**Product**
A rail-hung feed wagon for dairy barns. It collects mixed ration at the farm's stationary mixer, deals it out along the feed passage and pushes leftover feed back to the cows.

**Who needs it, and why**
- Farms with passages too narrow for a tractor and mixer.
- Small, frequent meals, without a driver.

**Goals**
- Carry 1,200 kg of ration and unload it within 3 minutes.
- Travel at up to 0.4 m/s.
- Drop feed on either side. On one side, also push back a strip at least 0.7 m wide.
- Record each portion to within 20 kg.
- A stone or baling twine must not leave the farmer waiting for spare parts.

**Fit**
- Width up to 1.55 m, length up to 4.7 m.
- The mixer's conveyor needs a loading edge no higher than 2.2 m.
- Track included: at least 9 m of run, under 3.1 m high, 1.9 m clear between supports. Later extensions have bends of 6 m radius.
- Loaded wagon no heavier than 2,500 kg.
- Power: the barn's 400 V three-phase supply, fused at 16 A.

**Environment and safety**
- Ammonia, dust, wet floors, hosing; electrics to IP54.
- Cattle lean on it and people walk past. On touching someone at full speed and full load, it must stop before its body reaches them.
- EN 60204-1 for electrics, ISO 13857 for reach to moving parts.

**Business**
- 60 a year, mid-priced: farmers compare it with a second-hand tractor and mixer.
- Made by a farm-machinery fabricator. No budget for moulds or press tools, and site work must suit two fitters with a forklift.

## Design

**What the numbers ask for**

I take a chopped ration at about 450 kg/m³, so 1,200 kg fills 2.7 m³. I estimate the empty wagon at 900 kg, hence 2,100 kg loaded. The feed sits toward the rear, so the rear hanger carries up to 13 kN and the front about 8 kN. The other hard case is the push-back blade. If its leading corner catches, I allow 1,450 N square to the blade.

**A box that fits under the mixer**

A hopper with sloping sides and an auger is the obvious start. With 45° sides down to a 0.3 m trough in a 0.95 m body it loses about 0.11 m² of section, or 0.26 m³ over 2.5 m. The rim would have to rise 0.11 m to win that back. I need 2.0 m with straight walls, so the auger version uses up more than half of the 0.2 m left under the mixer, and long straw can bridge between its sloping sides.

I choose a flat floor with straight walls 951 mm apart and the rim at 2,000 mm. Two S55 chains pull eighteen slats over a 2 mm stainless pan. Walls and feed drag with 0.77 to 1.08 times the load's 11.8 kN, which is 550 to 770 Nm at the sprockets' 60.5 mm radius. The inverter limits the gearmotor to 900 Nm, and a clutch slips at 1,000 Nm, or 16.5 kN on the chains. Seven slats then share the pull: 2,360 N × 818 mm / 8 = 241 Nm on about 1.9 cm³, near 130 MPa in plain bending and somewhat more because an angle also bends askew. A 45 x 30 x 4 angle in S355 does that, and an open angle tips clean at the head.

At 4 rpm the slats move 25 mm/s, so 2.5 m of feed arrives in 100 s, about 12 kg/s. One 480 mm beater would reach only 1,370 mm and leave a tall bank above it. Two of them, 516 mm apart on a line leaning 29°, reach 1,821 mm. They take 65 Nm together at 200 rpm, 1.36 kW from a 1.5 kW motor. Gear losses use up much of that margin, so the torque must be measured; three minutes would allow a slower floor. Their clutch slips at 150 Nm, so a stone stops them and there is no shear pin to replace. A hatch in each cheek gives access.

Feed falls on one reversible belt, 500 mm wide, running at 1 m/s. Loosened to about 250 kg/m³, 12 kg/s lies 105 mm deep between the skirts. The shields at the mouths leave some 135 mm.

**Rail and trolleys**

The portals stand 5.5 m apart. The wagon bends the rail with 21 kN × (5.5 − 0.78)² / (4 × 5.5) = 21 kNm, or 84 MPa in an IPE 220. Sag decides the section. With each span taken as hinged at the portals, the IPE 220 gives about 11 mm, and the blade's rubber edge hangs 15 mm above the floor. An IPE 180 has less than half the inertia, sags about 22 mm and grounds the edge. Even with the IPE 220, 2,300 kg and some 2 mm from the crossbeams use up 14 of the 15 mm, so the hanging height must be settled before release.

One driven trolley would be cheaper. On damp steel I count on a friction of 0.15. With two driven wheels out of eight, braking gives 0.37 m/s² and takes 217 mm from 0.4 m/s. Driving both trolleys halves that to 109 mm. The front bumper's crossbar leads the door's knobs by 189 mm, so only the second layout stops in time: 26 mm to trip, 20 mm until the brakes bite and 109 mm of braking make 155 mm.

Each 0.37 kW gearmotor works through 20:1 and then 42 to 48 teeth. Together they are rated at 1,340 N. Each trolley hangs the wagon on a swivel with a thrust bearing, so that it follows bends. Eight 125 mm wheels in C45 run on sealed 6206 bearings.

**Pushing feed without swinging**

The blade is 1,500 mm long and stands at 33° to the rail. The 1,450 N puts 1,216 N sideways at 55 mm above the floor, 2,167 mm below the upper hanger pins: 2,640 Nm. A freely hanging empty wagon resists with about 10 kNm/rad and would heel 15°.

Rigid hangers are one answer. They put half the moment into each 30 mm swivel stem, about 500 MPa, and twist the rail as well. I let the floor take it instead. A polyamide wheel on each side hangs 20 mm clear and lands at about 2.4° of heel, or sooner where the rail sags. It then carries (2,640 − 400) Nm / 0.42 m = 5.3 kN, against a rating of 7.4 kN. On a floor without side grip that nearly unloads the empty wagon's rear hanger, so there is little to spare. With the blade clear of feed, all the weight stays on the two 2 t load cells.

Beside each cell lies a level H-shaped link, cut from 25 mm S355, with a ball joint at each of its four ends. It takes traction and side force past the cell and moves freely up and down. A slack chain sling backs up each hanger.

A 50 mm square tube stiffens the 3 mm blade. A 750 N actuator lifts it for return runs; the blade needs about 400 N. The lever only rests on the actuator, so the blade can ride up over an obstacle.

**Making sixty a year**

Without dies or moulds, almost everything is laser-cut and folded sheet or sawn tube, welded. The frame is mostly S235 and painted: folded 4 mm base channels and 60 x 40 uprights. The hanger beam, plough and beater rotors are S355. Stainless 304 goes where feed scours most, as in the floor pan and most of the cross conveyor, and into the drive guard. Shafts, pins and wheels are turned. The wear strips are sawn HDPE. Portals and rail supports are galvanised. Motors, bearings, chains, belt, load cells and switchgear are bought.

**Power and cables**

An enclosed conductor line beside the rail feeds a towed collector. A free loop of cable lets the trolley swivel. Motor cables are screened and bundled apart from the load-cell cables; where feed or cattle reach them they lie in conduit. Bumpers, both stop buttons and the rail-end sensor act on a safety relay, which cuts the drives and the current that holds the brakes open.

**Hanging and servicing it**

Portals, rail, trolleys and end stops go up first. The wagon arrives built, except for the cabinet door, guards and covers, which go on last. The fitters raise it, lay in the links, swing each cell up into its fork and push six pins through. Jack screws tension the floor chains from outside. The underside behind the plough is left open for now, so the tail can be hosed without tools.

**Check against the brief**

- Payload 1,200 kg: not shown. Level full, the hopper holds about 0.95 × 1.18 × 2.4 m = 2.7 m³, just enough at my assumed 450 kg/m³. A lighter ration fills it first, so the buyer must name the lightest, and the rim may have to rise.
- Unloading in 3 minutes: 100 s by floor speed; to be tested with long, wet silage.
- Speed 0.4 m/s: met (61 rpm at the wheels).
- Either side, 0.7 m strip: met, 0.83 m. It pushes in one direction of travel only.
- Portions within 20 kg: to be tested. Ploughing can put weight on a floor wheel, so I weigh with the blade clear of feed.
- Jams without spare parts: clutches and hatches are there; to be tested.
- Width 1.55 m: met, 1,408 mm over the bumpers' crossbars; the body takes 1,377 mm, from the floor motor to the guard screws. Length 4.7 m: met, 4,207 mm over the bumpers.
- Loading edge 2.2 m: met, 2,000 mm.
- Track: met, with 10.4 m between limit flags, 2,734 mm high and 2,140 mm between foot plates.
- Bends of 6 m: the flange comes 4.4 mm nearer to gear shrouds that stand 7 mm off. Met on paper; to be tested.
- 2,500 kg loaded: 2,100 kg estimated. The pieces may well add up to 1,100 kg empty, so 2,300 kg loaded. That is only 8% under the limit, on a guess: the parts' weights must be added up before release, and the first wagon is to be weighed.
- 16 A supply: met in running, at about 9 A. The start briefly takes about 16 A, which leaves no margin, so the drives must start one after another; to be tested.
- Stopping on contact: 155 of 189 mm straight ahead; to be tested on a wet rail. At the sides, crossbars only as wide as the bumpers' pivots, 1,039 mm, would let the discharge hoods, drive guard and floor motor stand out 140 to 180 mm and touch someone first. That asks for at least 1,400 mm (1,039 + 2 × 180), so the bumpers' legs splay and both crossbars are 1,408 mm wide. They lead the hoods by over 400 mm; whether a touch at their very ends still trips in time is to be tested.
- IP54 and EN 60204-1: designed for, to be tested.
- Ammonia and hosing: not shown. Feed rubs the painted hopper walls, so they need stainless sheet or a proven coating.
- ISO 13857: missed. The discharge mouths must stay open, and the 850 mm reach to the sprockets isn't there, so shields stand in between. A hand can also reach the slow return chains from below. In both places the isolator must be locked off first. That isn't enough: before release each mouth needs a trip device that brakes belt, beaters and floor to a stop before a hand gets to the sprockets or beaters, since beaters that are only cut off coast on; to be tested with feed falling and cows at the mouth. The open underside needs a fixed guard that still lets out the feed the slats carry back, to be tested for clogging with long straw, and that ends the hosing without tools. The beaters can also be reached over the rim, just behind their roof: the combs end 80 mm inside it, where the standard asks 500 to 600. There the rim must rise to 2.2 m or the roof reach further back.
- Cattle leaning on it: a floor wheel lands at about 2.4° of heel; to be tested.
- No moulds or press tools: met.
- Two fitters with a forklift: to be tested. The rail is the awkward lift, 15.1 m long and about 400 kg. It needs a bolted splice, as later extensions do; the model has none yet.
- Price: not costed; the parts list must be priced first.

One more trade-off: empty, the driven wheels grip with only about 660 N. That covers rolling and ordinary ploughing, an estimated 300 N. Against a frozen heap they slip. Loaded and on a dry rail, they can push harder than the 790 N along the rail that belongs to my 1,450 N on the blade. So with the blade down, the current limit of the travel inverters holds the drives to 790 N, 59% of their rated 1,340 N; to be tested. It can't hold back the wagon's own momentum: at 2,300 kg and 0.4 m/s that is 184 J, which takes 233 mm to stop at 790 N, so the wagon must also plough more slowly, at a speed still to be found by test. The model still has the open underside and the reach over the rim to the beaters, and lacks the trip devices at the mouths, the 790 N travel limit and the slower ploughing speed.

design.py (build123d, millimetres) builds the pieces and their assembly, and ends with product, the parts list, where each made piece names the folder of its shop programs. Part 1 of 6:

FILE: design.py
"""Rail-hung feed wagon: two driven trolleys, weighed hopper, slat floor, two beaters, cross belt and feed plough."""

import math
from functools import cache
from itertools import product as grid

from build123d import *


# X runs across the feed passage, Y along the rail from the front wall, Z up from the floor.
sides = (1, -1)
bend_radius = {1: 1, 1.5: 1.5, 2: 2, 3: 4, 4: 5, 5: 6}  # inside, by sheet thickness
keyways = {20: (6, 6, 3.5, 2.8), 25: (8, 7, 4, 3.3), 35: (10, 8, 5, 3.3), 45: (14, 9, 5.5, 3.8)}  # DIN 6885: width, height, depth in shaft, in hub
circlips = {20: (19, 1.2, 1.3, 23.5), 25: (23.9, 1.2, 1.3, 30), 30: (28.6, 1.5, 1.6, 35), 35: (33, 1.5, 1.6, 40), 45: (42.5, 1.75, 2, 52)}  # DIN 471: groove, ring, groove width, outside
shaft_play = 0.03
rivet_nut_sizes = {4: (6, 10, 5), 5: (7, 11, 5), 6: (9, 13, 6), 8: (11, 15, 6)}  # as set, by thread: hole, length, depth at which the thread starts
m4_hole, m5_hole, m6_hole, rivet_nut_hole = (hole for hole, *_ in rivet_nut_sizes.values())

# Track
rail_section = (220, 110, 5.9, 9.2, 12)  # IPE 220: depth, width, web, flange, root
crossbeam_section = (114, 120, 5, 8, 12)  # HEA 120
rail_z, rail_start, rail_end = 2400, -3400, 11700  # the barn's rail under three of its portals, with a stop beyond each outer one
rail_top, rail_length = rail_z + rail_section[0], rail_end - rail_start
portal_ys = [-900 + 5500 * k for k in range(3)]
post_x, post_size, foot_t, cap_t = 1170, 80, 15, 8
zinc_vent_d, zinc_vent_ys = 16, (-26, 26)  # through a post's cap and the crossbeam's flange on it
stiffener_t, stiffener_offset = 8, 36
rail_gauge, crossbeam_gauge = 33, 33
arm_ys = [-2590 + 1775 * k for k in range(9)]
arm_size, arm_left, arm_right = 30, -275, 205
conductor_x, conductor_z, conductor_w, conductor_h = 170, 2500, 52, 86
conductor_levels, feed_box, rail_earth = (28, 58), 120, (rail_end - 40, 140)
stop_overhang, stop_foot, stop_bolt_y = 1345, 150, 45  # against a stop, the wagon's trolleys straddle the outer portal evenly
end_stop_ys = (portal_ys[0] - stop_overhang, portal_ys[-1] + stop_overhang)
stop_w, stop_h, stop_t = 200, 60, 15  # the bar that meets a trolley's two buffers
flag_length, flag_t, flag_bolt_y = 300, 3, 110  # the limit switch meets a flag 280 before the buffers

# Trolley, from the rail's underside on the swivel axis; +Y points to the wagon's middle
hanger_ys = (530, 2530)
wheel_d, wheel_y, wheel_x, wheel_w = 125, 130, 16, 42
wheel_z = rail_section[3] + wheel_d / 2
wheel_bearing, bearing_inset, wheel_seat = (30, 62, 16), 6, 61.98  # 6206 C3: the turning ring in an N7 seat, the standing one on a g6 axle
pulse_holes, pulse_radius = 12, 47
module, wheel_teeth, pinion_teeth, backlash = 3, 48, 42, 0.2
gear_x, gear_w, pinion_hub_x, pinion_bore = 62, 24, 54, 20
pinion_z = wheel_z - module * (wheel_teeth + pinion_teeth) / 2
pinion_key_x, pinion_key, travel_key = 70, 25, 63
plate_x, plate_t = 94, 12
plate_out = plate_x + plate_t
axle_spigot, axle_end, axle_flats, flats_length = 24, plate_out + 38, 13, 8
roller_d, roller_y, roller_bore, roller_h = 36, 235, 20, 15
roller_x = (rail_section[1] + roller_d) / 2 + 0.2  # set to the flange in a slot
lug_t, lug_top, lug_tip_x, catch_z, catch_t = 10, -2.5, 41, 14, 12
shroud_w, shroud_t = plate_x - gear_x, 3  # 7 from the flange, which comes 5.2 nearer in a bend of 5 m radius
spacer_y, spacer_z, spacer_w, spacer_h = -250, -47, 40, 50
buffer_d, buffer_h, buffer_stud = 63, 80, 20  # a pair takes the full wagon's 180 J in about 45 mm
buffer_x, buffer_y, buffer_z = 67, -278, -160  # nearly level with the drag links, so a blow does not tip the trolley
crosshead_z, crosshead_h, crosshead_w, crosshead_bolt_y = -110, 45, 90, 26
thrust_bearing, thrust_seat, bush_d = (30, 52, 16), 4, 36  # 51206
bush_oversize = 0.06  # the swivel bush as sold, bore E7 and outside s7: pressing in closes both to size
thrust_z, thrust_bore = crosshead_z + crosshead_h - thrust_seat, thrust_bearing[1] - 0.02
collar_z, collar_t, collar_d = thrust_z + thrust_bearing[2], 8, 60
castle_h, castle_slot, split_pin_d = 22, 6, 4  # DIN 935 M20
split_pin_z = collar_z + collar_t + castle_h - castle_slot + split_pin_d / 2
wing_y, wing_t, wing_bolt_ys, wing_reach = -222, 4, (-190, -160), 225
collector_bolt_zs, reader_x, reader_bolt_zs = (-95, -60), -207, (-57, -37)

# Hangers
upper_pin_z, lower_pin_z, pin_d = 2222, 2012, 20
ball_w, eye_reach = 25, 55  # fork and lugs leave the cell's rod ends 5 degrees of tilt
fork_gap, fork_w, drag_length, drag_post_top, hanger_lug_t = ball_w + 0.5, 50, 400, 24, 12
# Each drag link is one level H on four balls. It holds the wagon across the rail as well as along it, swings up and down freely, and twists as the wagon heels
drag_w, drag_t, drag_bridge, drag_fillet, drag_play = 28, 25, 35, 12, 1
drag_x = (fork_w + ball_w + drag_play) / 2
end_float = 1.5  # each nut seats on its pin's shoulder; cells and links swing on their balls, so the links bear none of the weight
upper_grip, lower_grip = fork_w + 2 * ball_w + end_float, fork_gap + 2 * hanger_lug_t + end_float
pin_thread, pin_relief, pin_head, pin_flats = 27, 3, 7, 27
cell_h, cell_lead_x, cell_z = 100, 50, (upper_pin_z + lower_pin_z) / 2
sling_x, sling_y, hook_length, hook_wire = (fork_gap + hanger_lug_t) / 2, -62, 90, 12
sling_eye, eye_rim, sling_pitch, sling_links = (32, -58), 14, 24, 7  # 22 of slack in all; a bend of 5 m radius takes 4

# Frame and hopper
web_x, rib_depth, rib_w, rib_wall = 477, 60, 40, 3
out_x, rib_x = web_x + rib_depth, web_x + rib_depth / 2
floor_z, base_h, base_t = 780, 180, 4
base_bottom, base_top = floor_z - base_h / 2, floor_z + base_h / 2
rim_z, nose_z, lean, body_end = 2000, 1372, 29, 3400
rib_ys, rib_top = [1100 + 760 * k for k in range(4)], rim_z - 8
skin_t, wall_t, cheek_t, wall_foot, wall_lap = 2, 1.5, 3, 850, 13
wall_bolt_zs, rear_bolt_zs = [930 + 270 * k for k in range(4)], [1100 + 400 * k for k in range(3)]
sin_lean, cos_lean, tan_lean = (f(math.radians(lean)) for f in (math.sin, math.cos, math.tan))
front_tie_y, hood_edge_y, hood_x, hood_bolt_xs, hood_pivots = 392, 425, 552, (-400, -130, 130, 400), (30, 600)
panel_fold_z, panel_band, panel_foot, panel_screw_z = 765, (30, 660), 600, 1300
deflector_xs, deflector_z = (-440, 0, 440), 815
beam_z, beam_w, beam_h, beam_start, beam_end = 1900, 80, 120, 432, 2670
beam_top = beam_z + beam_h / 2
end_plate_t, end_plate_w, end_bolt_dz = 10, 60, 70
roof_end, roof_lip, roof_flange, roof_bolt_ys, roof_bolt_z = 1120, 50, 36, [610 + 215 * k for k in range(3)], 19  # the upper beater sweeps y 570 to 1050
cross_arms = [(hanger_ys[0], web_x - cheek_t), (rib_ys[1], web_x - wall_t), (rib_ys[2], web_x - wall_t)]
crush_d, crush_length, light_wall = 20, rib_depth - rib_wall + 0.5, 2
hatch_y, hatch_z, hatch_screws, hood_rib_z = 230, 1200, list(grid((-127, 127), (-117, 117))), 85
bearer_ys, pan_t, pan_start, pan_end, strip_t = [560 + 425 * k for k in range(7)], 2, 520, 3150, 10

# Chains: pitch, sprocket teeth, pitches between the shafts, roller, inner width, plate height, inner and outer plate together
floor_chain = (41.4, 9, 67.5, 17.8, 22.2, 17.3, 5.7)  # ISO 487 S55
floor_chain_pin = 40
beater_chain = (15.875, 19, 32.5, 10.16, 9.65, 14.7, 3)  # ISO 606 10B-1


def pitch_radius(chain):
    return chain[0] / 2 / math.sin(math.pi / chain[1])


# Flange bearings: bore, bolt pitch, bolts, bolt hole, length, flange, boss height, boss, height over the inner ring
ucf209 = (45, 105, 4, 16, 137, 18, 38, 104, 52)
ucf207 = (35, 92, 4, 14, 117, 15, 34, 90, 44)
ucfc204, pinion_pilot = (20, 55.1, 4, 12, 100, 7, 20, 60, 29), 62  # its spigot sets the centres of the gears
pfl205, shell_hole = (25, 76, 2, 9, 95, 4, 11, 56, 25), 60  # two pressed shells; the rear one stands through the plate

# Floor conveyor
# A full load drags with 550 to 770 Nm. The inverter's current limit stops the floor at 900, and the clutch in the 1250 Nm gearbox slips at 1000: 16.5 kN on the chains.
head_y, chain_x, slat_links = 440, 445, 8
slat_w, slat_h, slat_t = 45, 30, 4  # EN 10056 angle in S355: 140 MPa when the clutch slips and seven share the pull
pan_lip_y, runner_t = head_y + 35, 4  # the lip lies over the cross belt
tail_y = head_y + floor_chain[0] * floor_chain[2]
strip_top = floor_z + pitch_radius(floor_chain) - floor_chain[3] / 2
runner_top = floor_z - pitch_radius(floor_chain) - floor_chain[3] / 2
bearer_top = strip_top - strip_t - pan_t
floor_hub_x, floor_hub_d, floor_hub_length, floor_pin_x, spring_pin_d, sprocket_t = 370, 70, 100, 408, 13, 20
floor_tube, hub_spigot, hub_flat = (52, 60), 15, 30
take_up, jack_y, jack_x, jack_t, jack_length = (-10, 65), 3098, 495, 15, 150  # 2.2 % of wear, and more than a pair of links
slot_cover, cover_t, neck_slot = (280, 140), 2, 13.5  # the cover laps every slot by 4 or more at both ends of the take-up
strap_y, strap_t, strap_w, torque_pin_z, torque_bush = head_y + 115, 8, 70, 940, (20, 45, 30)
torque_pin_thread, torque_pin_end, torque_pin_flats, torque_hole_depth = 24, 48, 17, 28
belt_bush, belt_pin_thread, belt_pin_end, belt_pin_flats, eye_gap = (12, 30, 24), 18, 42, 10, pin_head + 1
chain_sensor_y, chain_sensor_z, sensor_lug_t = 1180, runner_top - 1.5, 5  # counts the rollers as they pass over the runner
# Behind the plough the return run and the tail are open below, so what the slats carry back falls on the passage for the plough.
belly_start, belly_t, belly_flange, belly_screw_x = 568, 1, 25, 515
tail_guard_x, tail_guard_length, tail_guard_drop = chain_x - 25, 380, 60
ledge_y, ledge_z, ledge_rise, ledge_drop, ledge_half, ledge_rib_xs = pan_end - 100, 895, 30, 27, 470, (-455, 0, 455)

# Beaters
beater_span = beater_chain[0] * beater_chain[2]
beaters = [(560 + k * beater_span * sin_lean, floor_z + 350 + k * beater_span * cos_lean) for k in range(2)]
rotor_d, rotor_wall, rotor_half, beater_d, star_arms, star_t = 89, 3, 410, 480, 4, 4
star_xs = [250 * (k - 1.5) for k in range(4)]
comb_half, comb_t, comb_seat, tooth_h, tooth_pitch, comb_teeth = 455, 6, 165, 35, 72, 12
wrap_t, rotor_play = 6, 5
# The rotors are pinned for good (1200 Nm). On a strike the gearmotor's clutch slips at 150 Nm, and the speed sensor stops beaters and floor.
beater_hub_x, beater_pin_x, beater_pin_d, beater_hub_d, pad_t, sprocket_x, sprocket_hub = 380, 440, 10, 55, 12, 538, 30
speed_sensor_up, speed_lug_z, speed_cable_up = beater_span - 54.5, 35, 310  # 1.5 from the upper sprocket's teeth, between the strands
beater_chain_x = sprocket_x + sprocket_hub - 4.5
tensioner_up, tensioner_arm, tensioner_h, rider_d = 240, 100, 64, 60  # on the slack strand; its swing takes up 22, more than a half link
tensioner_offset = pitch_radius(beater_chain) + beater_chain[5] / 2 + rider_d / 2
guard_t, guard_x, chain_guard_x = 1.5, 675, 587
guard_line = [(330, 730), (330, 950), (690, 1680), (1070, 1680), (1070, 730)]
guard_pillars, chain_guard_pillars = [(400, 920), (1020, 920), (960, 1620)], [(120, 90), (beater_span - 120, -90)]

# Gearmotors: shaft, housing width, housing from and to along the motor, down and up, motor centre, diameter, length, terminal box's side
travel_drive = (20, 100, (-55, 80), (-77, 55), (-13, 50), 138, 260, (0, -1))
beater_drive = (35, 120, (-75, 140), (-85, 85), (0, 44), 176, 275, (-1, 0))
floor_drive = (45, 130, (-95, 150), (57, 187), (118, 75), 156, 250, (1, 0))
belt_drive = (25, 110, (-58, 88), (-62, 62), (0, 62), 156, 250, (0, 1))
travel_torque, beater_torque, belt_torque = (64, -59), (115, 0), (70, 0)  # torque bolts and pins, from the shaft
clutch_d, clutch_recess, clutch_length = 104, 16, 60  # the floor's slip clutch lies in its worm wheel, the beaters' between motor and gears
floor_drive_x, beater_drive_x, belt_drive_y, quill_out = out_x + strap_t, 538, 320, 4
drive_keys, sprocket_key = {45: 100, 35: 90, 25: 80}, 25

# Cross conveyor, from the middle between its drums
belt_y, drum_z, drum_x, drum_d, drum_half, belt_w, belt_t = 250, 400, 495, 100, 255, 500, 3
frame_y, frame_t, frame_x, frame_top = 262, 3, 545, 200
frame_out, ear_top = frame_y + frame_t, base_bottom - drum_z
ear_bolt, stub_start, disc_ys, rib_gap = (512, 228), 150, (156, 243), 7
slide_t, slide_x, slide_bolt_xs, tension_x, tension_y = 5, 300, (338, 386), 262, 288
bed_xs, bed_t, bar_size, rub_rail = (-380, 0, 380), 5, 30, (15, 30, 1.5)
bed_z = drum_d / 2 - 0.5 - bed_t
tray_z, tray_screw_xs, tray_screw_z, scraper_x, scraper_screw_ys = -100, (-230, -80, 80, 230), -33, -340, (-180, 180)
skirt_z, skirt_t, clamp_t, skirt_screw_xs = 170, 4, 2, (-420, -140, 140, 420)
chute_x, chute_top, chute_bolts, chute_screw = 661, 285, [(522, 222), (522, 258)], (600, 266)
shield_x, shield_z, shield_half, shield_screw_ys = 370, 190, 216, (-150, 0, 150)  # 137 above the belt, which carries up to 120 of feed
beam_holes, tray_hole_z = [(350, 165), (404, 165)], -62

# Bumpers, from the brackets' backs at pivot height
bumper_z, bumper_x, pivot_y, pivot_hole, bail_d, bail_wall, bail_bend = 960, rib_x, -45, 10.3, 25, 2, 70
bail_line = [(pivot_y + 15, 0), (pivot_y - 85, 0), (pivot_y - 270, -290)]  # the crossbar leads through the whole swing, and slides at any friction under 1
bail_xs = (bumper_x, bumper_x, 760)  # the legs splay: 1408 over the bends, wider than the floor motor and the drive guard
outrigger, outrigger_h = (50, 150, 3), 88  # carries the front pivots out under the cabinet
# The bail leads the door's knobs by 189 and gives 195. Full, from 400 mm/s, the wagon runs 26 to the trip, 20 until the brakes bite, and 55 to 110 on them.
bumper_swing, lever_y, lever_t, spring_z, stop_z = 32, pivot_y - 18, 8, -48, 19
bracket_w, bracket_d, bracket_t, switch_screw_ys, switch_z, switch_h = 60, 69, 3, (-35, -53), 35, 18
lever_drop = (-bracket_t - pivot_y + (pivot_y - lever_y) * math.cos(math.radians(bumper_swing))) / math.sin(math.radians(bumper_swing))
spring_wire, spring_d, spring_coils, spring_free, spring_fitted = 2.5, 36, 5, 100, -lever_y - bracket_t

# Plough, from its leading end
plough_tip, plough_angle, plough_length, blade_t, edge_t = (175, 420), 33, 1500, 3, 10
edge_bolt_xs, edge_bolt_z = [70 + 195 * k for k in range(8)], 65  # the edge hangs level, 15 above the floor, so the rail's 11 of sag leaves it on the scale
blade_foot, blade_nose = edge_bolt_z - 20, (260, 210)  # the nose is lower, to rise under the cross conveyor
# The blade swings up on two arms about an axis along the rail. Its lever only rests on the actuator, so it rides up over whatever it meets
plough_tube, spine_z, plough_ys, plough_x = (50, 50, 3), 120, (810, 1460), 420
plough_z, arm_tail, spine_ends = spine_z + plough_tube[1], 30, (6, plough_length - 6)
leg_tube, leg_foot, plough_beam, ear_t = (60, 60, 3), 205, (80, 40, 5), 8
plough_boss, plough_bush, bush_flange = (23, 32, 55.5), (20.05, 23.06, 20), (30, 1.5)  # bore, outside, length; the flange's diameter and thickness: 1.5 of end play between the ears
plough_grip = leg_tube[1] + 2 * ear_t + end_float
lift_lever, lever_lean, lever_nose, lift_stroke = 455, 12, 15, 125  # 16 degrees: the edge clears 85 at its tip and 310 at the fence
lift_drop, lift_rod_d, lift_rod_out, lift_pad_out, lift_foot_t = 30, 25, 15, 18, 6
lift_feet, lift_socket = list(grid((-20, -295), (-25, 25))), (-98, 0, -52)

# Stabilisers: a wheel on each side in the blade's lee, on the same beam, leg, ears and pin as the plough
# Both hang clear, so all weight is on the cells. When the plough or a cow heels the wagon by 2.4 degrees, one lands and rolls along.
stabiliser_y, stabiliser_gap, stabiliser_ear_turn = 1750, 20, 37  # the ears stand with their long edge upright
stabiliser_d, stabiliser_w, stabiliser_hub = 160, 50, (50, 58)
stabiliser_z = stabiliser_gap + stabiliser_d / 2

# Cabinet, from the middle of its back
cabinet_z, door_half, door_y, case_half, case_y, case_t, case_lip = 1672, 300, -250, 290, -243, 1.5, 25
hinge_x, hinge_y, hinge_zs, hinge_screws, door_swing = 309, -242, (-220, 220), [(23, -9), (23, -23)], 120
lock_x, lock_zs = -252, (-200, 200)
isolator_x, reset_z, screen_z, stop_button_z, button_hole = -197, 110, -64, -235, 22.5
beacon_y, radio_y, radio_screw_zs, radio_size, radio_lid = -150, -110, (185, 225), (70, 96, 8), (-68, -54)
mounts, board_y, gusset_x = list(grid((-244, 244), (-190, 215))), -22.5, 275
din_zs, din_h = (176, 36), 7.5
inverter_xs, inverter_z, inverter_screw_dz = [-116 + 78 * k for k in range(5)], -125, 66
pcb_at, pcb_size, pcb_t, pcb_holes, standoff_h = (150, 36), (100, 70), 1.6, list(grid((-45, 45), (-30, 30))), 12
earth_studs, stylus_at = [(-242, -50), (100, 226), (-225, -95), (-242, 115), (238, 40)], (0, door_y - 8, -388)
apron_z, apron_h, apron_y, apron_screws = -386, 192, -228, list(grid((-268, 268), (-55, 55)))
# Glands: place, way out, thread, bore
glands = {"Supply": ((isolator_x, 0, 266), (0, 1, 0), 20, 11), "Upper motor": ((168, 0, 266), (0, 1, 0), 32, 19), "Upper signal": ((212, 0, 266), (0, 1, 0), 25, 15),
          "Lower motor": ((-65, -90, -case_half), (0, 0, -1), 25, 14), "Lower signal": ((-185, -90, -case_half), (0, 0, -1), 32, 18), "Radio": ((-case_half, radio_y, -92), (-1, 0, 0), 16, 6)}
duct_x, duct_z, duct_w, duct_h, duct_foot, duct_start = 430, 1335, 70, 60, 795, 300
duct_screw_zs, duct_screw_xs, duct_screw_y = (870, 1240), (320, 370), -14
# Stop and reset station on the rear wall, from its stop button
station_z, station_w, station_run, station_d, station_foot, station_reset = cabinet_z + stop_button_z, 80, (-45, 105), 55, 4, 65
station_screws, station_socket = list(grid((-28, 28), (station_run[0] - 10, station_run[1] + 10))), (0, station_run[0] - 14, 26)

# ---------------------------------------------------------------- features
# Each works along one axis from a to b; its points are (y, z) for "x", (x, z) for "y" and (x, y) for "z".
X, Y, Z = Vector(1, 0, 0), Vector(0, 1, 0), Vector(0, 0, 1)
axes = {"x": X, "y": Y, "z": Z}
CUT = Mode.SUBTRACT


def work_plane(axis, at):
    return {"x": Plane.YZ.offset(at), "y": Plane.XZ.offset(-at), "z": Plane.XY.offset(at)}[axis]


def polar(radius, degrees):
    return radius * math.cos(math.radians(degrees)), radius * math.sin(math.radians(degrees))


def outline(plane, corners):
    """A closed sketch; a third number rounds that corner."""
    with BuildSketch(plane) as sketch:
        Polygon(*[c[:2] for c in corners], align=None)
        for radius in {c[2] for c in corners if len(c) > 2 and c[2]}:
            spots = [c[:2] for c in corners if c[2:] == (radius,)]
            fillet([v for v in sketch.vertices() if any(math.dist((v.X, v.Y), s) < 1e-4 for s in spots)], radius)
    return sketch.sketch


def rect(u0, u1, v0, v1, radius=0):
    return [(u0, v0, radius), (u1, v0, radius), (u1, v1, radius), (u0, v1, radius)]


def centred(width, height, radius=0):
    return rect(-width / 2, width / 2, -height / 2, height / 2, radius)


def both_ways(half):
    """The corners of a symmetric outline, from its right half."""
    return half + [(-c[0], *c[1:]) for c in reversed(half)]


def pad(axis, a, b, corners, mode=Mode.ADD):
    extrude(outline(work_plane(axis, min(a, b)), corners), abs(b - a), dir=axes[axis], mode=mode)


def boss(axis, a, b, d, centres=((0, 0),), mode=Mode.ADD):
    with BuildSketch(work_plane(axis, min(a, b))) as sketch:
        with Locations(*centres):
            Circle(d / 2)
    extrude(sketch.sketch, abs(b - a), dir=axes[axis], mode=mode)


def holes(axis, a, b, d, centres=((0, 0),)):
    boss(axis, a, b, d, centres, CUT)


def slots(axis, a, b, length, width, centres=((0, 0),), turn=0, mode=CUT):
    with BuildSketch(work_plane(axis, min(a, b))) as sketch:
        with Locations(*centres):
            SlotOverall(length, width, rotation=turn)
    extrude(sketch.sketch, abs(b - a), dir=axes[axis], mode=mode)


def band(axis, a, b, span, inner, outer):
    """A closed band round two wheels that stand span apart."""
    with BuildSketch(work_plane(axis, min(a, b))) as sketch:
        SlotCenterToCenter(span, 2 * outer)
        SlotCenterToCenter(span, 2 * inner, mode=CUT)
    extrude(sketch.sketch, abs(b - a), dir=axes[axis])


def hexagon(a, b, flats, mode=Mode.ADD):
    pad("z", a, b, [polar(flats / math.sqrt(3), 60 * k) for k in range(6)], mode)


def sector(a, b, radius, start, end, mode=Mode.ADD):
    revolve(outline(Plane.XZ.rotated((0, 0, start)), rect(0, radius, a, b)), Axis.Z, end - start, mode=mode)


def folded(axis, a, b, t, line):
    """Bent sheet: line is one face, and the metal lies to its right."""
    points, r = [Vector(*p) for p in line], bend_radius[t]
    ways = [(q - p).normalized() for p, q in zip(points, points[1:])]
    face, back = [], []
    for k, p in enumerate(points):
        before, after = ways[max(k - 1, 0)], ways[min(k, len(ways) - 1)]
        q = p + (before + after).cross(Z) * (t / (1 + before.dot(after)))
        turn = before.cross(after).Z
        radii = (0, 0) if abs(turn) < 1e-6 else (r, r + t) if turn > 0 else (r + t, r)
        face.append((p.X, p.Y, radii[0]))
        back.append((q.X, q.Y, radii[1]))
    pad(axis, a, b, face + back[::-1])


def tray(width, height, depth, t):
    """A sheet on z = 0 with four flanges folded up, relieved at the corners."""
    w, h, corner = width / 2, height / 2, bend_radius[t] + t + 1
    folded("y", corner - h, h - corner, t, [(w, depth), (w, 0), (-w, 0), (-w, depth)])
    folded("x", corner - w, w - corner, t, [(h, depth), (h, 0), (-h, 0), (-h, depth)])


def box_tube(axis, a, b, width, height, wall):
    pad(axis, a, b, centred(width, height, 2 * wall))
    pad(axis, a, b, centred(width - 2 * wall, height - 2 * wall, wall), CUT)


def i_beam(axis, a, b, section):
    h, w, web, flange, root = section
    pad(axis, a, b, both_ways([(w / 2, 0), (w / 2, flange), (web / 2, flange, root), (web / 2, h - flange, root), (w / 2, h - flange), (w / 2, h)]))


def turned(profile, mode=Mode.ADD):
    """A revolve about Z of (diameter, z) corners."""
    revolve(outline(Plane.XZ, [(c[0] / 2, *c[1:]) for c in profile]), Axis.Z, mode=mode)


def stepped(start, steps, lead=1):
    """A shaft along Z from (diameter, up to z) steps, with a lead-in at both ends."""
    corners, z = [], start
    for d, end in steps:
        corners, z = corners + [(d, z), (d, end)], end
    first, last = steps[0][0], steps[-1][0]
    turned([(0, start), (first - 2 * lead, start), (first, start + lead), *corners[1:-1], (last, z - lead), (last - 2 * lead, z), (0, z)])


def bore(a, b, d, lead=0.5):
    turned([(0, a), (d + 2 * lead, a), (d, a + lead), (d, b - lead), (d + 2 * lead, b), (0, b)], CUT)


def ring(a, b, inner, outer, mode=Mode.ADD):
    turned(rect(inner, outer, a, b), mode)


def clip_groove(d, z, way=1):
    ring(z, z + way * circlips[d][2], circlips[d][0], d + 2, CUT)


def key_seat(d, z, length):
    slots("x", d / 2 - keyways[d][2], d, length, keyways[d][0], [(0, z)], 90)


def hub_keyway(d, a, b):
    pad("z", a, b, rect(0, d / 2 + keyways[d][3], -keyways[d][0] / 2, keyways[d][0] / 2), CUT)


def countersinks(top, depth, d, centres):
    """For ISO 10642 heads."""
    with Locations(*[(x, y, top) for x, y in centres]):
        CounterSinkHole(0.55 * d, 1.12 * d, depth, 90)


def gear_sketch(z, teeth):
    pitch = module * teeth / 2
    base, root, tip = pitch * math.cos(math.radians(20)), pitch - 1.25 * module, pitch + module
    roll = lambda r: math.tan(math.acos(base / r)) - math.acos(base / r)
    half = lambda r: math.degrees((math.pi * module / 2 - backlash) / 2 / pitch + roll(pitch) - roll(r))
    radii = [root + (tip - root) * f for f in (0, 0.15, 0.4, 0.7, 1)]
    with BuildSketch(Plane.XY.offset(z)) as sketch:
        with BuildLine():
            for middle in (360 * k / teeth for k in range(teeth)):
                for s in sides:
                    Spline(*[polar(r, middle + s * half(r)) for r in radii])
                ThreePointArc(*[polar(tip, middle + s * half(tip)) for s in (-1, 0, 1)])
                ThreePointArc(polar(root, middle + half(root)), polar(root, middle + 180 / teeth), polar(root, middle + 360 / teeth - half(root)))
        make_face()
    return sketch.sketch


def sprocket_sketch(z, chain):
    """A roller seat lies on +X."""
    teeth, seat, r = chain[1], chain[3] / 2 + 0.05, pitch_radius(chain)
    edge = Vector(r, 0) + Vector(*polar(seat, 122))
    tip = edge + Vector(*polar(1.45 * seat, 32))
    at = lambda p, s, k: Vector(p.X, s * p.Y).rotate(Axis.Z, 360 * k / teeth)
    with BuildSketch(Plane.XY.offset(z)) as sketch:
        with BuildLine():
            for k in range(teeth):
                ThreePointArc(at(edge, -1, k), at(Vector(r - seat, 0), 1, k), at(edge, 1, k))
                Polyline(at(edge, 1, k), at(tip, 1, k), at(tip, -1, k + 1), at(edge, -1, k + 1))
        make_face()
    return sketch.sketch


def chain_point(chain, link):
    """x, y and the outward direction at so many pitches round the loop, from the top of the wheel at -X."""
    pitch, teeth, span = chain[:3]
    lap, link = divmod(link, teeth / 2 + span)
    angle = 90 + 360 * min(link, teeth / 2) / teeth
    x, y = polar(pitch_radius(chain), angle)
    x += pitch * (max(link - teeth / 2, 0) - span / 2)
    return (-x, -y, angle + 180) if lap else (x, y, angle)


def chain_links(chain):
    return round(chain[1] + 2 * chain[2])


def oval_link(plane, length, width, wire):
    with BuildSketch(plane) as eye:
        SlotOverall(length, width, rotation=90)
    path = eye.sketch.wire()
    with BuildSketch(Plane(path @ 0, z_dir=path % 0)) as section:
        Circle(wire / 2)
    sweep(section.sketch, path)


def motor_face(drive):
    return drive[2][1] + clutch_length * (drive == beater_drive)


def motor_socket(drive):
    """The mouth of the M23 socket on the terminal box, toward the fan end."""
    (y, z), d, _, (dy, dz) = drive[4:]
    return motor_face(drive) + 170, y + dy * (d / 2 + 20), z + dz * (d / 2 + 20)


def motor(drive):
    """An IEC motor along X: flange, finned stator, fan cowl, terminal box and socket."""
    x, (y, z), d, length, (dy, dz) = motor_face(drive), *drive[4:]
    fins = [polar(d / 2 - drop, 18 * k + turn) for k in range(20) for drop, turn in ((12, -4), (2, -2), (2, 2), (12, 4))]
    socket_x, box_y, box_z = motor_socket(drive)
    boss("x", x, x + 14, d - 6, [(y, z)])
    pad("x", x + 14, x + length - 90, [(y + u, z + v) for u, v in fins])
    cowl = [(x + length - 90, 0), (x + length - 90, d / 2), (x + length, d / 2, 16), (x + length, d / 3), (x + length - 3, d / 3), (x + length - 3, 0)]
    revolve(outline(Plane((0, y, z)), cowl), Axis((0, y, z), X))
    wide, high = (28, 40) if dy else (40, 28)
    pad("x", x + 70, x + 150, rect(box_y - 6 * dy - wide, box_y - 6 * dy + wide, box_z - 6 * dz - high, box_z - 6 * dz + high, 6))
    boss("x", x + 150, socket_x, 24, [(box_y, box_z)])


def quill_d(drive):
    return drive[0] + 20


# ---------------------------------------------------------------- standard parts
flats = {5: 8, 6: 10, 8: 13, 10: 16, 12: 18, 14: 21, 16: 24, 20: 30}
head_heights = {5: 3.5, 6: 4, 8: 5.3, 10: 6.4, 12: 7.5, 14: 8.8, 16: 10}
nut_heights = {6: 5.2, 8: 6.8, 10: 8.4, 12: 10.8, 14: 12.8, 16: 14.8, 20: 18}


@cache
def make_fastener(code):
    standard, size = code.split()[:2]
    d, length = ([float(v) for v in size.lstrip("M").split("x")] + [0])[:2]
    with BuildPart() as part:
        if standard in ("ISO10511", "ISO4032", "ISO4035"):
            hexagon(0, d / 2 if standard == "ISO4035" else nut_heights[d], flats[d])
            if standard == "ISO10511":
                turned([(0, nut_heights[d]), (0.94 * flats[d], nut_heights[d]), (0.8 * flats[d], nut_heights[d] + 0.3 * d), (0, nut_heights[d] + 0.3 * d)])
            holes("z", 0, 2 * d, d)
        elif standard == "ISO7089":
            ring(0, *{8: (1.6, 8.4, 16), 10: (2, 10.5, 20), 12: (2.5, 13, 24), 16: (3, 17, 30), 20: (3, 21, 37)}[d])
        else:
            boss("z", -length, 0, d)
            if standard == "ISO4017":
                hexagon(0, head_heights[d], flats[d])
            elif standard == "ISO7380":
                turned([(0, 0), (1.75 * d, 0), (1.75 * d, 0.08 * d), (1.58 * d, 0.22 * d), (0.72 * d, 0.55 * d), (0, 0.55 * d)])
                hexagon(0.2 * d, d, 0.6 * d, CUT)
            elif standard == "ISO4762":
                boss("z", 0, d, 1.6 * d)
                hexagon(0.45 * d, d, 0.8 * d, CUT)
            elif standard == "ISO7045":
                turned([(0, 0), (1.9 * d, 0), (1.9 * d, 0.35 * d), (1.1 * d, 0.78 * d), (0, 0.78 * d)])
            elif standard == "ISO10642":
                turned([(0, 0), (2.24 * d, 0), (d, -0.62 * d), (0, -0.62 * d)])
                hexagon(-0.4 * d, 0, 0.6 * d, CUT)
            else:
                hexagon(-0.45 * d, 0, d / 2, CUT)
    return part.part


def make_sleeve(inner, outer, length):
    with BuildPart() as part:
        stepped(0, [(outer, length)], 0.5)
        bore(0, length, inner)
    return part.part


def make_ring(inner, outer, length):
    with BuildPart() as part:
        boss("z", 0, length, outer)
        holes("z", 0, length, inner)
    return part.part


def make_circlip(inner, outer, t):
    with BuildPart() as part:
        ring(0, t, inner, outer)
        pad("z", 0, t, rect(-outer, 0, -2, 2), CUT)
    return part.part


def make_shaft_clip(d):
    return make_circlip(circlips[d][0], circlips[d][3], circlips[d][1])


def make_key(d, length):
    with BuildPart() as part:
        slots("z", 0, keyways[d][1], length, keyways[d][0], mode=Mode.ADD)
    return part.part


def bearing_bolts(unit):
    half = unit[1] / 2
    return list(grid((-half, half), (-half, half) if unit[2] == 4 else (0,)))


def make_bearing_housing(unit):
    d, pitch, count, hole, length, flange, high, hub, _ = unit
    with BuildPart() as part:
        if unit == ucfc204:
            stepped(-5, [(pinion_pilot - shaft_play, 0), (length, flange)], 0.5)
        elif count == 4:
            pad("z", 0, flange, centred(length, length, (length - pitch) / 2))
        else:
            ear = (length - pitch) / 2
            slope = math.asin((hub / 2 + 1 - ear) / (pitch / 2))
            tip, side = (hub / 2 + 1) / math.sin(slope), (hub / 2 + 1) / math.cos(slope)
            pad("z", 0, flange, [(tip, 0, ear), (0, side, hub / 2 + 1), (-tip, 0, ear), (0, -side, hub / 2 + 1)])
            turned([(0, 0), (hub, 0), (hub - 3, flange - high, 4), (0, flange - high)])
        turned([(0, flange), (hub, flange), (hub - 3, high, 4), (0, high)])
        holes("z", -high, high, d + 12.2)
        holes("z", 0, flange, hole, bearing_bolts(unit))
    return part.part


def make_bearing_insert(unit):
    d, high, top = unit[0], unit[6], unit[8]
    with BuildPart() as part:
        stepped(2, [(d + 12, high + 0.1), (d + 18, top)], 0.5)  # inner ring and its locking collar
        bore(2, top, d)
        holes("x", -d, 0, 6, [(0, top - 4.5)])
    return part.part


def make_gearmotor(drive, torque_hole, thread):
    _, width, run, rise = drive[:4]
    with BuildPart() as part:
        pad("z", 0, width, [(run[0], rise[0], 40), (run[1], rise[0], 6), (run[1], rise[1], 6), (run[0], rise[1], 40)])
        motor(drive)
        if drive == travel_drive:  # the brake's release lever
            boss("z", drive[4][1], drive[4][1] + drive[5] / 2 + 55, 10, [(run[1] + drive[6] - 70, drive[4][0])])
        if drive == beater_drive:  # the slip clutch's housing
            boss("x", run[1], motor_face(drive), 96, [drive[4]])
        ring(width - 2, width, quill_d(drive) + 34, quill_d(drive) + 42, CUT)
        holes("z", 0, width, quill_d(drive) + 0.2)
        holes("z", 0, torque_hole_depth, thread, [torque_hole])
        holes("z", width - torque_hole_depth, width, thread, [torque_hole])
    return part.part


def make_quill(drive):
    """The gearmotor's hollow output shaft."""
    d, width = drive[:2]
    with BuildPart() as part:
        stepped(-quill_out, [(quill_d(drive) + 6, -0.1), (quill_d(drive), width + 0.1), (quill_d(drive) + 6, width + quill_out)], 0.5)
        bore(-quill_out, width + quill_out, d)
        hub_keyway(d, -quill_out, width + quill_out)
    return part.part


def roller_chain(chain):
    pitch, _, span, roller, inner, high, t = chain
    for s in sides:
        band("z", s * inner / 2, s * (inner / 2 + t), pitch * span, pitch_radius(chain) - high / 2, pitch_radius(chain) + high / 2)
    boss("z", -inner / 2, inner / 2, roller, [chain_point(chain, k)[:2] for k in range(chain_links(chain))])


def make_beater_chain():
    with BuildPart() as part:
        roller_chain(beater_chain)
    return part.part


def make_sensor():
    with BuildPart() as part:
        stepped(0, [(12, 60), (9, 66)], 0.5)
    return part.part


def make_gland(thread, clear):
    with BuildPart() as part:
        hexagon(0, 5, thread + 4)
        turned([(0, -9), (thread, -9), (thread, 8), (thread + 4, 8), (thread + 4, 28, 4), (0, 28)])
        bore(-9, 28, clear, 1)
    return part.part


def make_tube_plug(width, height, wall):
    with BuildPart() as part:
        pad("z", 0, 2, centred(width, height, 2 * wall))
        pad("z", -10, 0, centred(width - 2 * wall + 0.06, height - 2 * wall + 0.06, wall))
    return part.part


def make_rivet_nut(d):
    hole, length, plain = rivet_nut_sizes[d]
    with BuildPart() as part:
        turned([(hole - 1.2, 0), (hole, 0), (hole, length), (d, length), (d, plain), (hole - 1.2, plain)])
    return part.part


def make_clinch_nut():
    with BuildPart() as part:
        turned([(5, -0.9), (6.4, -0.9), (6.4, 0), (8.7, 0), (8.7, 2), (5, 2)])
    return part.part


def make_panel_nut(thread):
    with BuildPart() as part:
        hexagon(0, 5, thread + 6)
        holes("z", 0, 5, thread)
    return part.part


# ---------------------------------------------------------------- track
rail_bolts = [(s * rail_gauge, y + t * crossbeam_gauge) for y in portal_ys for s in sides for t in sides]
arm_bolts = [(s * rail_gauge, y) for y in arm_ys for s in sides]
stop_bolts = [(s * rail_gauge, y) for y in (end_stop_ys[0] - stop_bolt_y, end_stop_ys[1] + stop_bolt_y) for s in sides]
buffer_reach = buffer_h - buffer_y
travel = [end_stop_ys[0] + buffer_reach - hanger_ys[0], end_stop_ys[1] - buffer_reach - hanger_ys[1]]
limit_spot = (-115, 148)
flag_ys = [hanger_ys[0] + limit_spot[0] + end + s * (flag_length / 2 - 20) for end, s in zip(travel, sides)]
flag_bolts = [(-rail_gauge, y + s * flag_bolt_y) for y in flag_ys for s in sides]


def make_rail():
    h, flange = rail_section[0], rail_section[3]
    with BuildPart() as part:
        i_beam("y", rail_start, rail_end, rail_section)
        holes("z", h - flange, h, 11, rail_bolts)
        holes("z", h - flange, h, 9, arm_bolts + flag_bolts)
        holes("z", 0, flange, 13.5, stop_bolts)
        holes("x", -flange, flange, 6.6, [rail_earth])
    return part.part


def make_crossbeam():
    with BuildPart() as part:
        i_beam("x", -post_x - post_size / 2, post_x + post_size / 2, crossbeam_section)
        holes("z", 0, crossbeam_section[3], 11, list(grid((-rail_gauge, rail_gauge), (-crossbeam_gauge, crossbeam_gauge))))
        holes("z", 0, crossbeam_section[3], zinc_vent_d, list(grid((-post_x, post_x), zinc_vent_ys)))
    return part.part


def make_post():
    with BuildPart() as part:
        box_tube("z", 0, rail_top - cap_t - foot_t, post_size, post_size, 4)
    return part.part


def make_foot_plate():
    with BuildPart() as part:
        pad("z", 0, foot_t, centred(200, 200, 10))
        holes("z", 0, foot_t, 18, list(grid((-72, 72), (-72, 72))))  # M16 floor anchors
        holes("z", 0, foot_t, 25)  # zinc drain
    return part.part


def make_post_cap():
    with BuildPart() as part:
        pad("z", 0, cap_t, centred(post_size + 6, post_size + 6, 6))
        holes("z", 0, cap_t, zinc_vent_d, [(0, y) for y in zinc_vent_ys])
    return part.part


def make_stiffener():
    h, w, web, flange, root = crossbeam_section
    with BuildPart() as part:
        pad("x", -stiffener_t / 2, stiffener_t / 2, [(web / 2 + root + 1, flange), (w / 2, flange), (w / 2, h - flange), (web / 2 + root + 1, h - flange), (web / 2, h - flange - root - 1), (web / 2, flange + root + 1)])
    return part.part


def make_conductor_arm():
    with BuildPart() as part:
        box_tube("x", arm_left, arm_right, arm_size, arm_size, 2)
        holes("z", -arm_size, 0, rivet_nut_hole, [(x, 0) for x in (-rail_gauge, rail_gauge, conductor_x)])
    return part.part


def make_rail_marker():
    with BuildPart() as part:
        pad("x", -8, 40, centred(arm_size + 6, arm_size + 6, 6))
        pad("x", 0, 40, centred(arm_size - 0.06, arm_size - 0.06, 4), CUT)
    return part.part


def make_conductor_hanger():
    top = rail_top - conductor_z
    with BuildPart() as part:
        pad("y", -15, 15, rect(-conductor_w / 2 - 3, conductor_w / 2 + 3, -3, conductor_h + 6, 4))
        boss("z", conductor_h, top, 18)
        pad("y", -15, 15, rect(-conductor_w / 2, conductor_w / 2, 0, conductor_h, 4), CUT)
        pad("y", -15, 15, rect(-19, 19, -3, 1), CUT)
        boss("z", top, top + 12, 8)
    return part.part


def make_conductor_housing():
    with BuildPart() as part:
        pad("y", rail_start, rail_end, rect(-conductor_w / 2, conductor_w / 2, 0, conductor_h, 4))
        pad("y", rail_start, rail_end, both_ways([(8, 0), (8, 3), (conductor_w / 2 - 3, 3), (conductor_w / 2 - 3, conductor_h - 3)]), CUT)
    return part.part


def make_conductor_end(length):
    with BuildPart() as part:
        pad("y", -25, length, rect(-conductor_w / 2 - 3, conductor_w / 2 + 3, -3, conductor_h + 3, 7))
        pad("y", -25, 0, rect(0.03 - conductor_w / 2, conductor_w / 2 - 0.03, 0.03, conductor_h - 0.03, 4), CUT)
    return part.part


def make_conductor_strip():
    with BuildPart() as part:
        pad("y", rail_start + 20, rail_end - 20, centred(1, 13))
    return part.part


def make_stop_foot():
    """Bolted under the rail; +Z points down, +Y to the rail's end."""
    with BuildPart() as part:
        pad("z", 0, stop_t, rect(-rail_section[1] / 2, rail_section[1] / 2, 0, stop_foot, 10))
        holes("z", 0, stop_t, 13.5, [(s * rail_gauge, stop_bolt_y) for s in sides])
    return part.part


def make_stop_web():
    toe, heel = stop_h / 2 - buffer_z - 8, stop_foot - 10
    with BuildPart() as part:
        pad("x", -stop_t / 2, stop_t / 2, [(stop_t, stop_t), (heel, stop_t), (heel, 2 * stop_t), (3 * stop_t, toe), (stop_t, toe)])
    return part.part


def make_end_stop():
    with BuildPart() as part:
        pad("y", 0, stop_t, rect(-stop_w / 2, stop_w / 2, -buffer_z - stop_h / 2, -buffer_z + stop_h / 2, 10))
    return part.part


def make_limit_flag():
    """Hangs under the rail's top flange, from its bolts."""
    face = rail_gauge - wheel_x - wheel_w + 1
    with BuildPart() as part:
        folded("y", -flag_length / 2, flag_length / 2, flag_t, [(face, -72), (face, 0), (15, 0)])
        holes("z", -flag_t, 0, 9, [(0, s * flag_bolt_y) for s in sides])
    return part.part


# ---------------------------------------------------------------- trolleys
wheel_spots = [(s * wheel_y, wheel_z) for s in sides]
frame_bolts = [(spacer_y, spacer_z), *[(s * crosshead_bolt_y, crosshead_z + crosshead_h / 2) for s in sides]]
pinion_bearing_bolts = [(wheel_y + u, pinion_z + v) for u, v in bearing_bolts(ucfc204)]
travel_torque_spot = (wheel_y + travel_torque[0], pinion_z + travel_torque[1])
wheel_sensor_spot = (-wheel_y, wheel_z + pulse_radius)


def make_trolley_plate():
    chin = buffer_z - buffer_d / 2 - 12
    with BuildPart() as part:
        pad("x", -plate_t / 2, plate_t / 2, [(buffer_y, chin, 10), (buffer_y, 35, 20), (-170, 165, 45), (-90, 165, 45), (0, 20, 40), (90, 165, 45), (170, 165, 45), (268, 35, 20),
                                             (268, -100, 20), (225, -145, 20), (-85, -145, 20), (-110, -170, 20), (-190, -170, 30), (-240, chin, 20)])
        holes("x", -plate_t, plate_t, 80, [(-wheel_y + 15, -90)])  # hand hole to the swivel
        holes("x", -plate_t, plate_t, 70, [(-210, -112)])  # hand hole to the sling's hook
        holes("x", -plate_t, plate_t, axle_spigot, wheel_spots)
        holes("x", -plate_t, plate_t, 16.5, frame_bolts)
        holes("x", -plate_t, plate_t, pinion_pilot + 0.15, [(wheel_y, pinion_z)])
        holes("x", -plate_t, plate_t, 10, pinion_bearing_bolts)
        holes("x", -plate_t, plate_t, 11, [travel_torque_spot])
        holes("x", -plate_t, plate_t, 12.5, [wheel_sensor_spot, limit_spot])
        holes("x", -plate_t, plate_t, 8, [(y, spacer_z) for y in wing_bolt_ys])
    return part.part


def make_roller_lug():
    """Carries a guide roller and reaches under the flange, against lifting."""
    root, tip = plate_x - roller_x, lug_tip_x - roller_x
    with BuildPart() as part:
        pad("z", -lug_t, 0, [(root, -20), (root, 20), (tip, 20, 8), (tip, -20, 8)])
        slots("z", -lug_t, 0, 18, 12.5)
    return part.part


def make_catch_lug():
    """Lands on the flange if a wheel fails."""
    with BuildPart() as part:
        pad("z", 0, catch_t, [(plate_x, -40), (plate_x, 40), (lug_tip_x, 40, 8), (lug_tip_x, -40, 8)])
    return part.part


def make_guide_roller():
    return make_sleeve(roller_bore, roller_d, roller_h)


def make_roller_sleeve():
    return make_sleeve(12.5, roller_bore - 0.2, roller_h + 1)


def make_gear_shroud():
    """Two close round a pinion and its wheel."""
    small, large = (module * (teeth + 2) / 2 + 4.5 for teeth in (pinion_teeth, wheel_teeth))
    facet = math.tan(math.pi / 8)
    with BuildPart() as part:
        folded("x", -shroud_w / 2, shroud_w / 2, shroud_t, [(0.5, pinion_z - small), (small * facet, pinion_z - small), (small, pinion_z - small * facet),
                                                           (large, wheel_z + large * facet), (large * facet, wheel_z + large), (0.5, wheel_z + large)])
    return part.part


def wheel_bore(length):
    """Seat for two 6206 bearings, with a DIN 472 groove and a shoulder."""
    seat, floor = wheel_seat, bearing_inset + 2 * wheel_bearing[2]
    turned([(0, 0), (seat + 2, 0), (seat, 1), (seat, floor), (55, floor), (55, length), (0, length)], CUT)
    ring(bearing_inset - 2.15, bearing_inset, 0, 65, CUT)


def make_idle_wheel():
    with BuildPart() as part:
        stepped(0, [(wheel_d, wheel_w)], 1.5)
        wheel_bore(wheel_w)
        holes("z", wheel_w - 6, wheel_w, 12, [polar(pulse_radius, 360 * k / pulse_holes) for k in range(pulse_holes)])
    return part.part


def make_geared_wheel():
    web, face = gear_x - wheel_x + 6, gear_x - wheel_x + gear_w
    with BuildPart() as part:
        turned([(0, 0), (wheel_d - 3, 0), (wheel_d, 1.5), (wheel_d, gear_x - wheel_x), (0, gear_x - wheel_x)])
        extrude(gear_sketch(gear_x - wheel_x, wheel_teeth), gear_w)
        wheel_bore(face)
        turned([(0, web - 1), (55, web - 1), (57, web), (112, web), (112, face - 1), (114, face), (0, face)], CUT)
    return part.part


def spanner_flats(end, across):
    for s in sides:
        pad("z", end - flats_length, end, rect(s * across / 2, s * across, -across, across), CUT)

def make_wheel_axle():
    d, shoulder, end = wheel_bearing[0], bearing_inset + 2 * wheel_bearing[2], axle_end - wheel_x
    with BuildPart() as part:
        stepped(0, [(d - 0.01, shoulder), (38, plate_x - wheel_x), (axle_spigot - shaft_play, plate_out - wheel_x - 2), (17.6, plate_out - wheel_x + 2), (20, end - flats_length - 1), (16, end)])
        clip_groove(d, bearing_inset, -1)
        spanner_flats(end, axle_flats)
    return part.part


def make_pinion():
    with BuildPart() as part:
        boss("z", 0, gear_x - pinion_hub_x, 44)
        extrude(gear_sketch(gear_x - pinion_hub_x, pinion_teeth), gear_w)
        bore(0, gear_x + gear_w - pinion_hub_x, pinion_bore)
        hub_keyway(pinion_bore, 0, gear_x + gear_w - pinion_hub_x)
    return part.part


def make_pinion_shaft():
    half = plate_out + ucfc204[8] + 2
    with BuildPart() as part:
        stepped(-half, [(pinion_bore - shaft_play, half)])
        key_seat(pinion_bore, 0, travel_key)
        for s in sides:
            key_seat(pinion_bore, s * pinion_key_x, pinion_key)
            clip_groove(pinion_bore, s * (gear_x + gear_w), s)
    return part.part


def make_travel_torque_sleeve():
    return make_sleeve(11, 22, plate_x - travel_drive[1] / 2)


def make_crosshead():
    with BuildPart() as part:
        pad("z", 0, crosshead_h, centred(2 * plate_x, crosshead_w))
        holes("z", 0, crosshead_h, bush_d)
        holes("z", crosshead_h - thrust_seat, crosshead_h, thrust_bore)
        for s in sides:
            holes("x", s * (plate_x - 36), s * plate_x, 16, [(t * crosshead_bolt_y, crosshead_h / 2) for t in sides])
    return part.part


def make_buffer_bar():
    with BuildPart() as part:
        pad("x", -plate_x, plate_x, centred(spacer_w, spacer_h, 3))
        for s in sides:
            holes("x", s * (plate_x - 36), s * plate_x, 16)
    return part.part


def make_buffer_seat():
    """Welded inside a side plate, flush with its nose; from the buffer's foot."""
    with BuildPart() as part:
        boss("z", -plate_t, 0, buffer_d)
        pad("z", -plate_t, 0, rect(0, plate_x - buffer_x, -buffer_d / 2, buffer_d / 2))
        pad("z", -plate_t, 0, rect(plate_x - buffer_x, buffer_d, -buffer_d, buffer_d), CUT)
        holes("z", -plate_t, 0, 12)
    return part.part


def make_buffer():
    with BuildPart() as part:
        turned([(0, -buffer_stud), (12, -buffer_stud), (12, 0), (buffer_d, 0), (buffer_d, buffer_h, 12), (0, buffer_h)])
    return part.part


def make_tow_arm():
    with BuildPart() as part:
        folded("z", -112, -32, wing_t, [(plate_out + wing_t, wing_bolt_ys[1] + 16), (plate_out + wing_t, wing_y + wing_t), (wing_reach, wing_y + wing_t)])
        holes("x", plate_out, plate_out + wing_t, 9, [(y, spacer_z) for y in wing_bolt_ys])
        holes("y", wing_y, wing_y + wing_t, 6.6, [(conductor_x, z) for z in collector_bolt_zs])
    return part.part


def make_reader_arm():
    with BuildPart() as part:
        folded("z", spacer_z - 20, spacer_z + 20, wing_t, [(-wing_reach, wing_y + wing_t), (-plate_out - wing_t, wing_y + wing_t), (-plate_out - wing_t, wing_bolt_ys[1] + 16)])
        holes("x", -plate_out, -plate_out - wing_t, 9, [(y, spacer_z) for y in wing_bolt_ys])
        holes("y", wing_y, wing_y + wing_t, 6.6, [(reader_x, z) for z in reader_bolt_zs])
    return part.part


def make_collector():
    """Terminal box, sprung stem, and the brush carriage that runs inside the conductor housing."""
    floor = conductor_z - rail_z
    with BuildPart() as part:
        pad("y", 0, 50, rect(-25, 25, -110, -35, 5))
        pad("z", -35, floor - 12, rect(-14, 14, 10, 40, 5))
        pad("x", -4, 4, rect(10, 40, floor - 12, floor + 10))
        pad("x", -17, 17, rect(-55, 105, floor + 8, floor + 74, 10))
        for y, z in grid((-35, 45), conductor_levels):
            pad("x", 4 - conductor_w / 2, conductor_w / 2 - 4, rect(y, y + 40, floor + z - 4, floor + z + 4))
        holes("y", 0, 12, 6, [(0, z) for z in collector_bolt_zs])
    return part.part


def make_marker_reader():
    with BuildPart() as part:
        pad("y", -40, 0, rect(-23, 23, -85, -5, 12))
        boss("z", -97, -85, 16, [(0, -20)])
        holes("y", -12, 0, 6, [(0, z) for z in reader_bolt_zs])
    return part.part


# ---------------------------------------------------------------- hangers
fork_below, fork_slot = 26, 30


def make_swivel_fork():
    """From the hanger pin's axis."""
    up = rail_z - upper_pin_z
    with BuildPart() as part:
        stepped(-fork_below, [(60, up + crosshead_z - 0.5), (thrust_bearing[0] - 0.06, up + collar_z), (16.4, up + collar_z + 5), (20, up + collar_z + 37)], 1.5)
        pad("y", -40, 40, rect(-fork_gap / 2, fork_gap / 2, -fork_below, fork_slot), CUT)
        for s in sides:
            pad("y", -40, 40, rect(s * fork_w / 2, s * 40, -fork_below, fork_slot), CUT)
        holes("x", -40, 40, pin_d)
        holes("y", -20, 20, split_pin_d, [(0, up + split_pin_z)])
    return part.part


def make_swivel_collar():
    """Its skirt closes round the grease-packed thrust bearing and carries a V-ring."""
    skirt = thrust_seat + 1 - thrust_bearing[2]
    with BuildPart() as part:
        stepped(skirt, [(collar_d, collar_t)], 0.5)
        holes("z", skirt, 0, thrust_bearing[1] + 1)
        bore(0, collar_t, 20.5)
    return part.part


def make_swivel_seal():
    """At its free size: it is stretched on the collar, and its lip is pressed back to z = 0."""
    free, lip = collar_d - 1.5, -0.8
    with BuildPart() as part:
        turned([(free, 3), (collar_d + 8, lip), (collar_d + 10, lip), (collar_d + 4, 3), (collar_d + 10, 3), (collar_d + 10, 7), (free, 7)])
    return part.part


def make_castle_nut():
    with BuildPart() as part:
        hexagon(0, castle_h - castle_slot, flats[20])
        boss("z", 0, castle_h, 28)
        holes("z", 0, castle_h, 20)
        for turn in (30, 90, 150):
            slots("z", castle_h - castle_slot, castle_h, 40, split_pin_d + 0.5, turn=turn)
    return part.part


def make_split_pin():
    with BuildPart() as part:
        stepped(-19, [(7, -16), (split_pin_d, 16), (7, 22)], 0.5)
    return part.part


def make_thrust_race():
    """The shaft washer with its ball cage."""
    d, outer, high = thrust_bearing
    with BuildPart() as part:
        turned([(d + 4, 5), (outer - 4, 5), (outer - 4, high - 5), (outer, high - 5), (outer, high), (d, high), (d, high - 5), (d + 4, high - 5)])
    return part.part


def hanger_pin(grip):
    with BuildPart() as part:
        stepped(-grip - pin_thread, [(16, -grip - pin_relief), (13, -grip), (pin_d - 0.1, 0), (32, pin_head)], 1.5)
        for s in sides:  # spanner flats
            pad("z", 0, pin_head, rect(s * pin_flats / 2, s * 20, -20, 20), CUT)
    return part.part


def make_upper_pin():
    return hanger_pin(upper_grip)


def make_lower_pin():
    return hanger_pin(lower_grip)


def make_rod_end():
    with BuildPart() as part:
        boss("x", -9, 9, 50)
        boss("x", -ball_w / 2, ball_w / 2, 28)
        boss("z", 20, 78, 20)
        holes("x", -13, 13, pin_d)
    return part.part


def make_load_cell():
    with BuildPart() as part:
        pad("y", -16, 16, centred(76, cell_h, 6))
        for s in sides:
            slots("y", -16, 16, 80, 6, [(s * 22, s * 21)])
            holes("z", s * 22, s * cell_h / 2, 20)
        boss("x", 38, cell_lead_x, 12)
    return part.part


drag_half, drag_thread = drag_length / 2 - eye_reach, 34
drag_legs = [(s * drag_x, 0) for s in sides]


def make_drag_link():
    """Two legs and the bridge between them; each leg is tapped M20 x 1.5 for a rod end at each end."""
    inner, outer, waist = drag_x - drag_w / 2, drag_x + drag_w / 2, drag_bridge / 2
    with BuildPart() as part:
        pad("y", -drag_t / 2, drag_t / 2, both_ways([(inner, -waist, drag_fillet), (inner, -drag_half), (outer, -drag_half), (outer, drag_half), (inner, drag_half), (inner, waist, drag_fillet)]))
        for s in sides:
            holes("z", s * (drag_half - drag_thread), s * drag_half, 20, drag_legs)
    return part.part


def make_hanger_lug():
    foot = beam_top - lower_pin_z
    with BuildPart() as part:
        pad("x", -hanger_lug_t / 2, hanger_lug_t / 2, [(sling_y - 28, foot), (50, foot), (28, 30, 25), (sling_y - 28, 30, 25)])
        holes("x", -hanger_lug_t, hanger_lug_t, pin_d)
        holes("x", -hanger_lug_t, hanger_lug_t, 24, [(sling_y, 0)])
    return part.part


def make_drag_post():
    with BuildPart() as part:
        box_tube("z", beam_top - upper_pin_z, drag_post_top, fork_w, fork_w, 4)
        holes("x", -fork_w, fork_w, pin_d)
    return part.part


def make_safety_hook():
    with BuildPart() as part:
        oval_link(Plane.XZ, hook_length, 40, hook_wire)
    return part.part
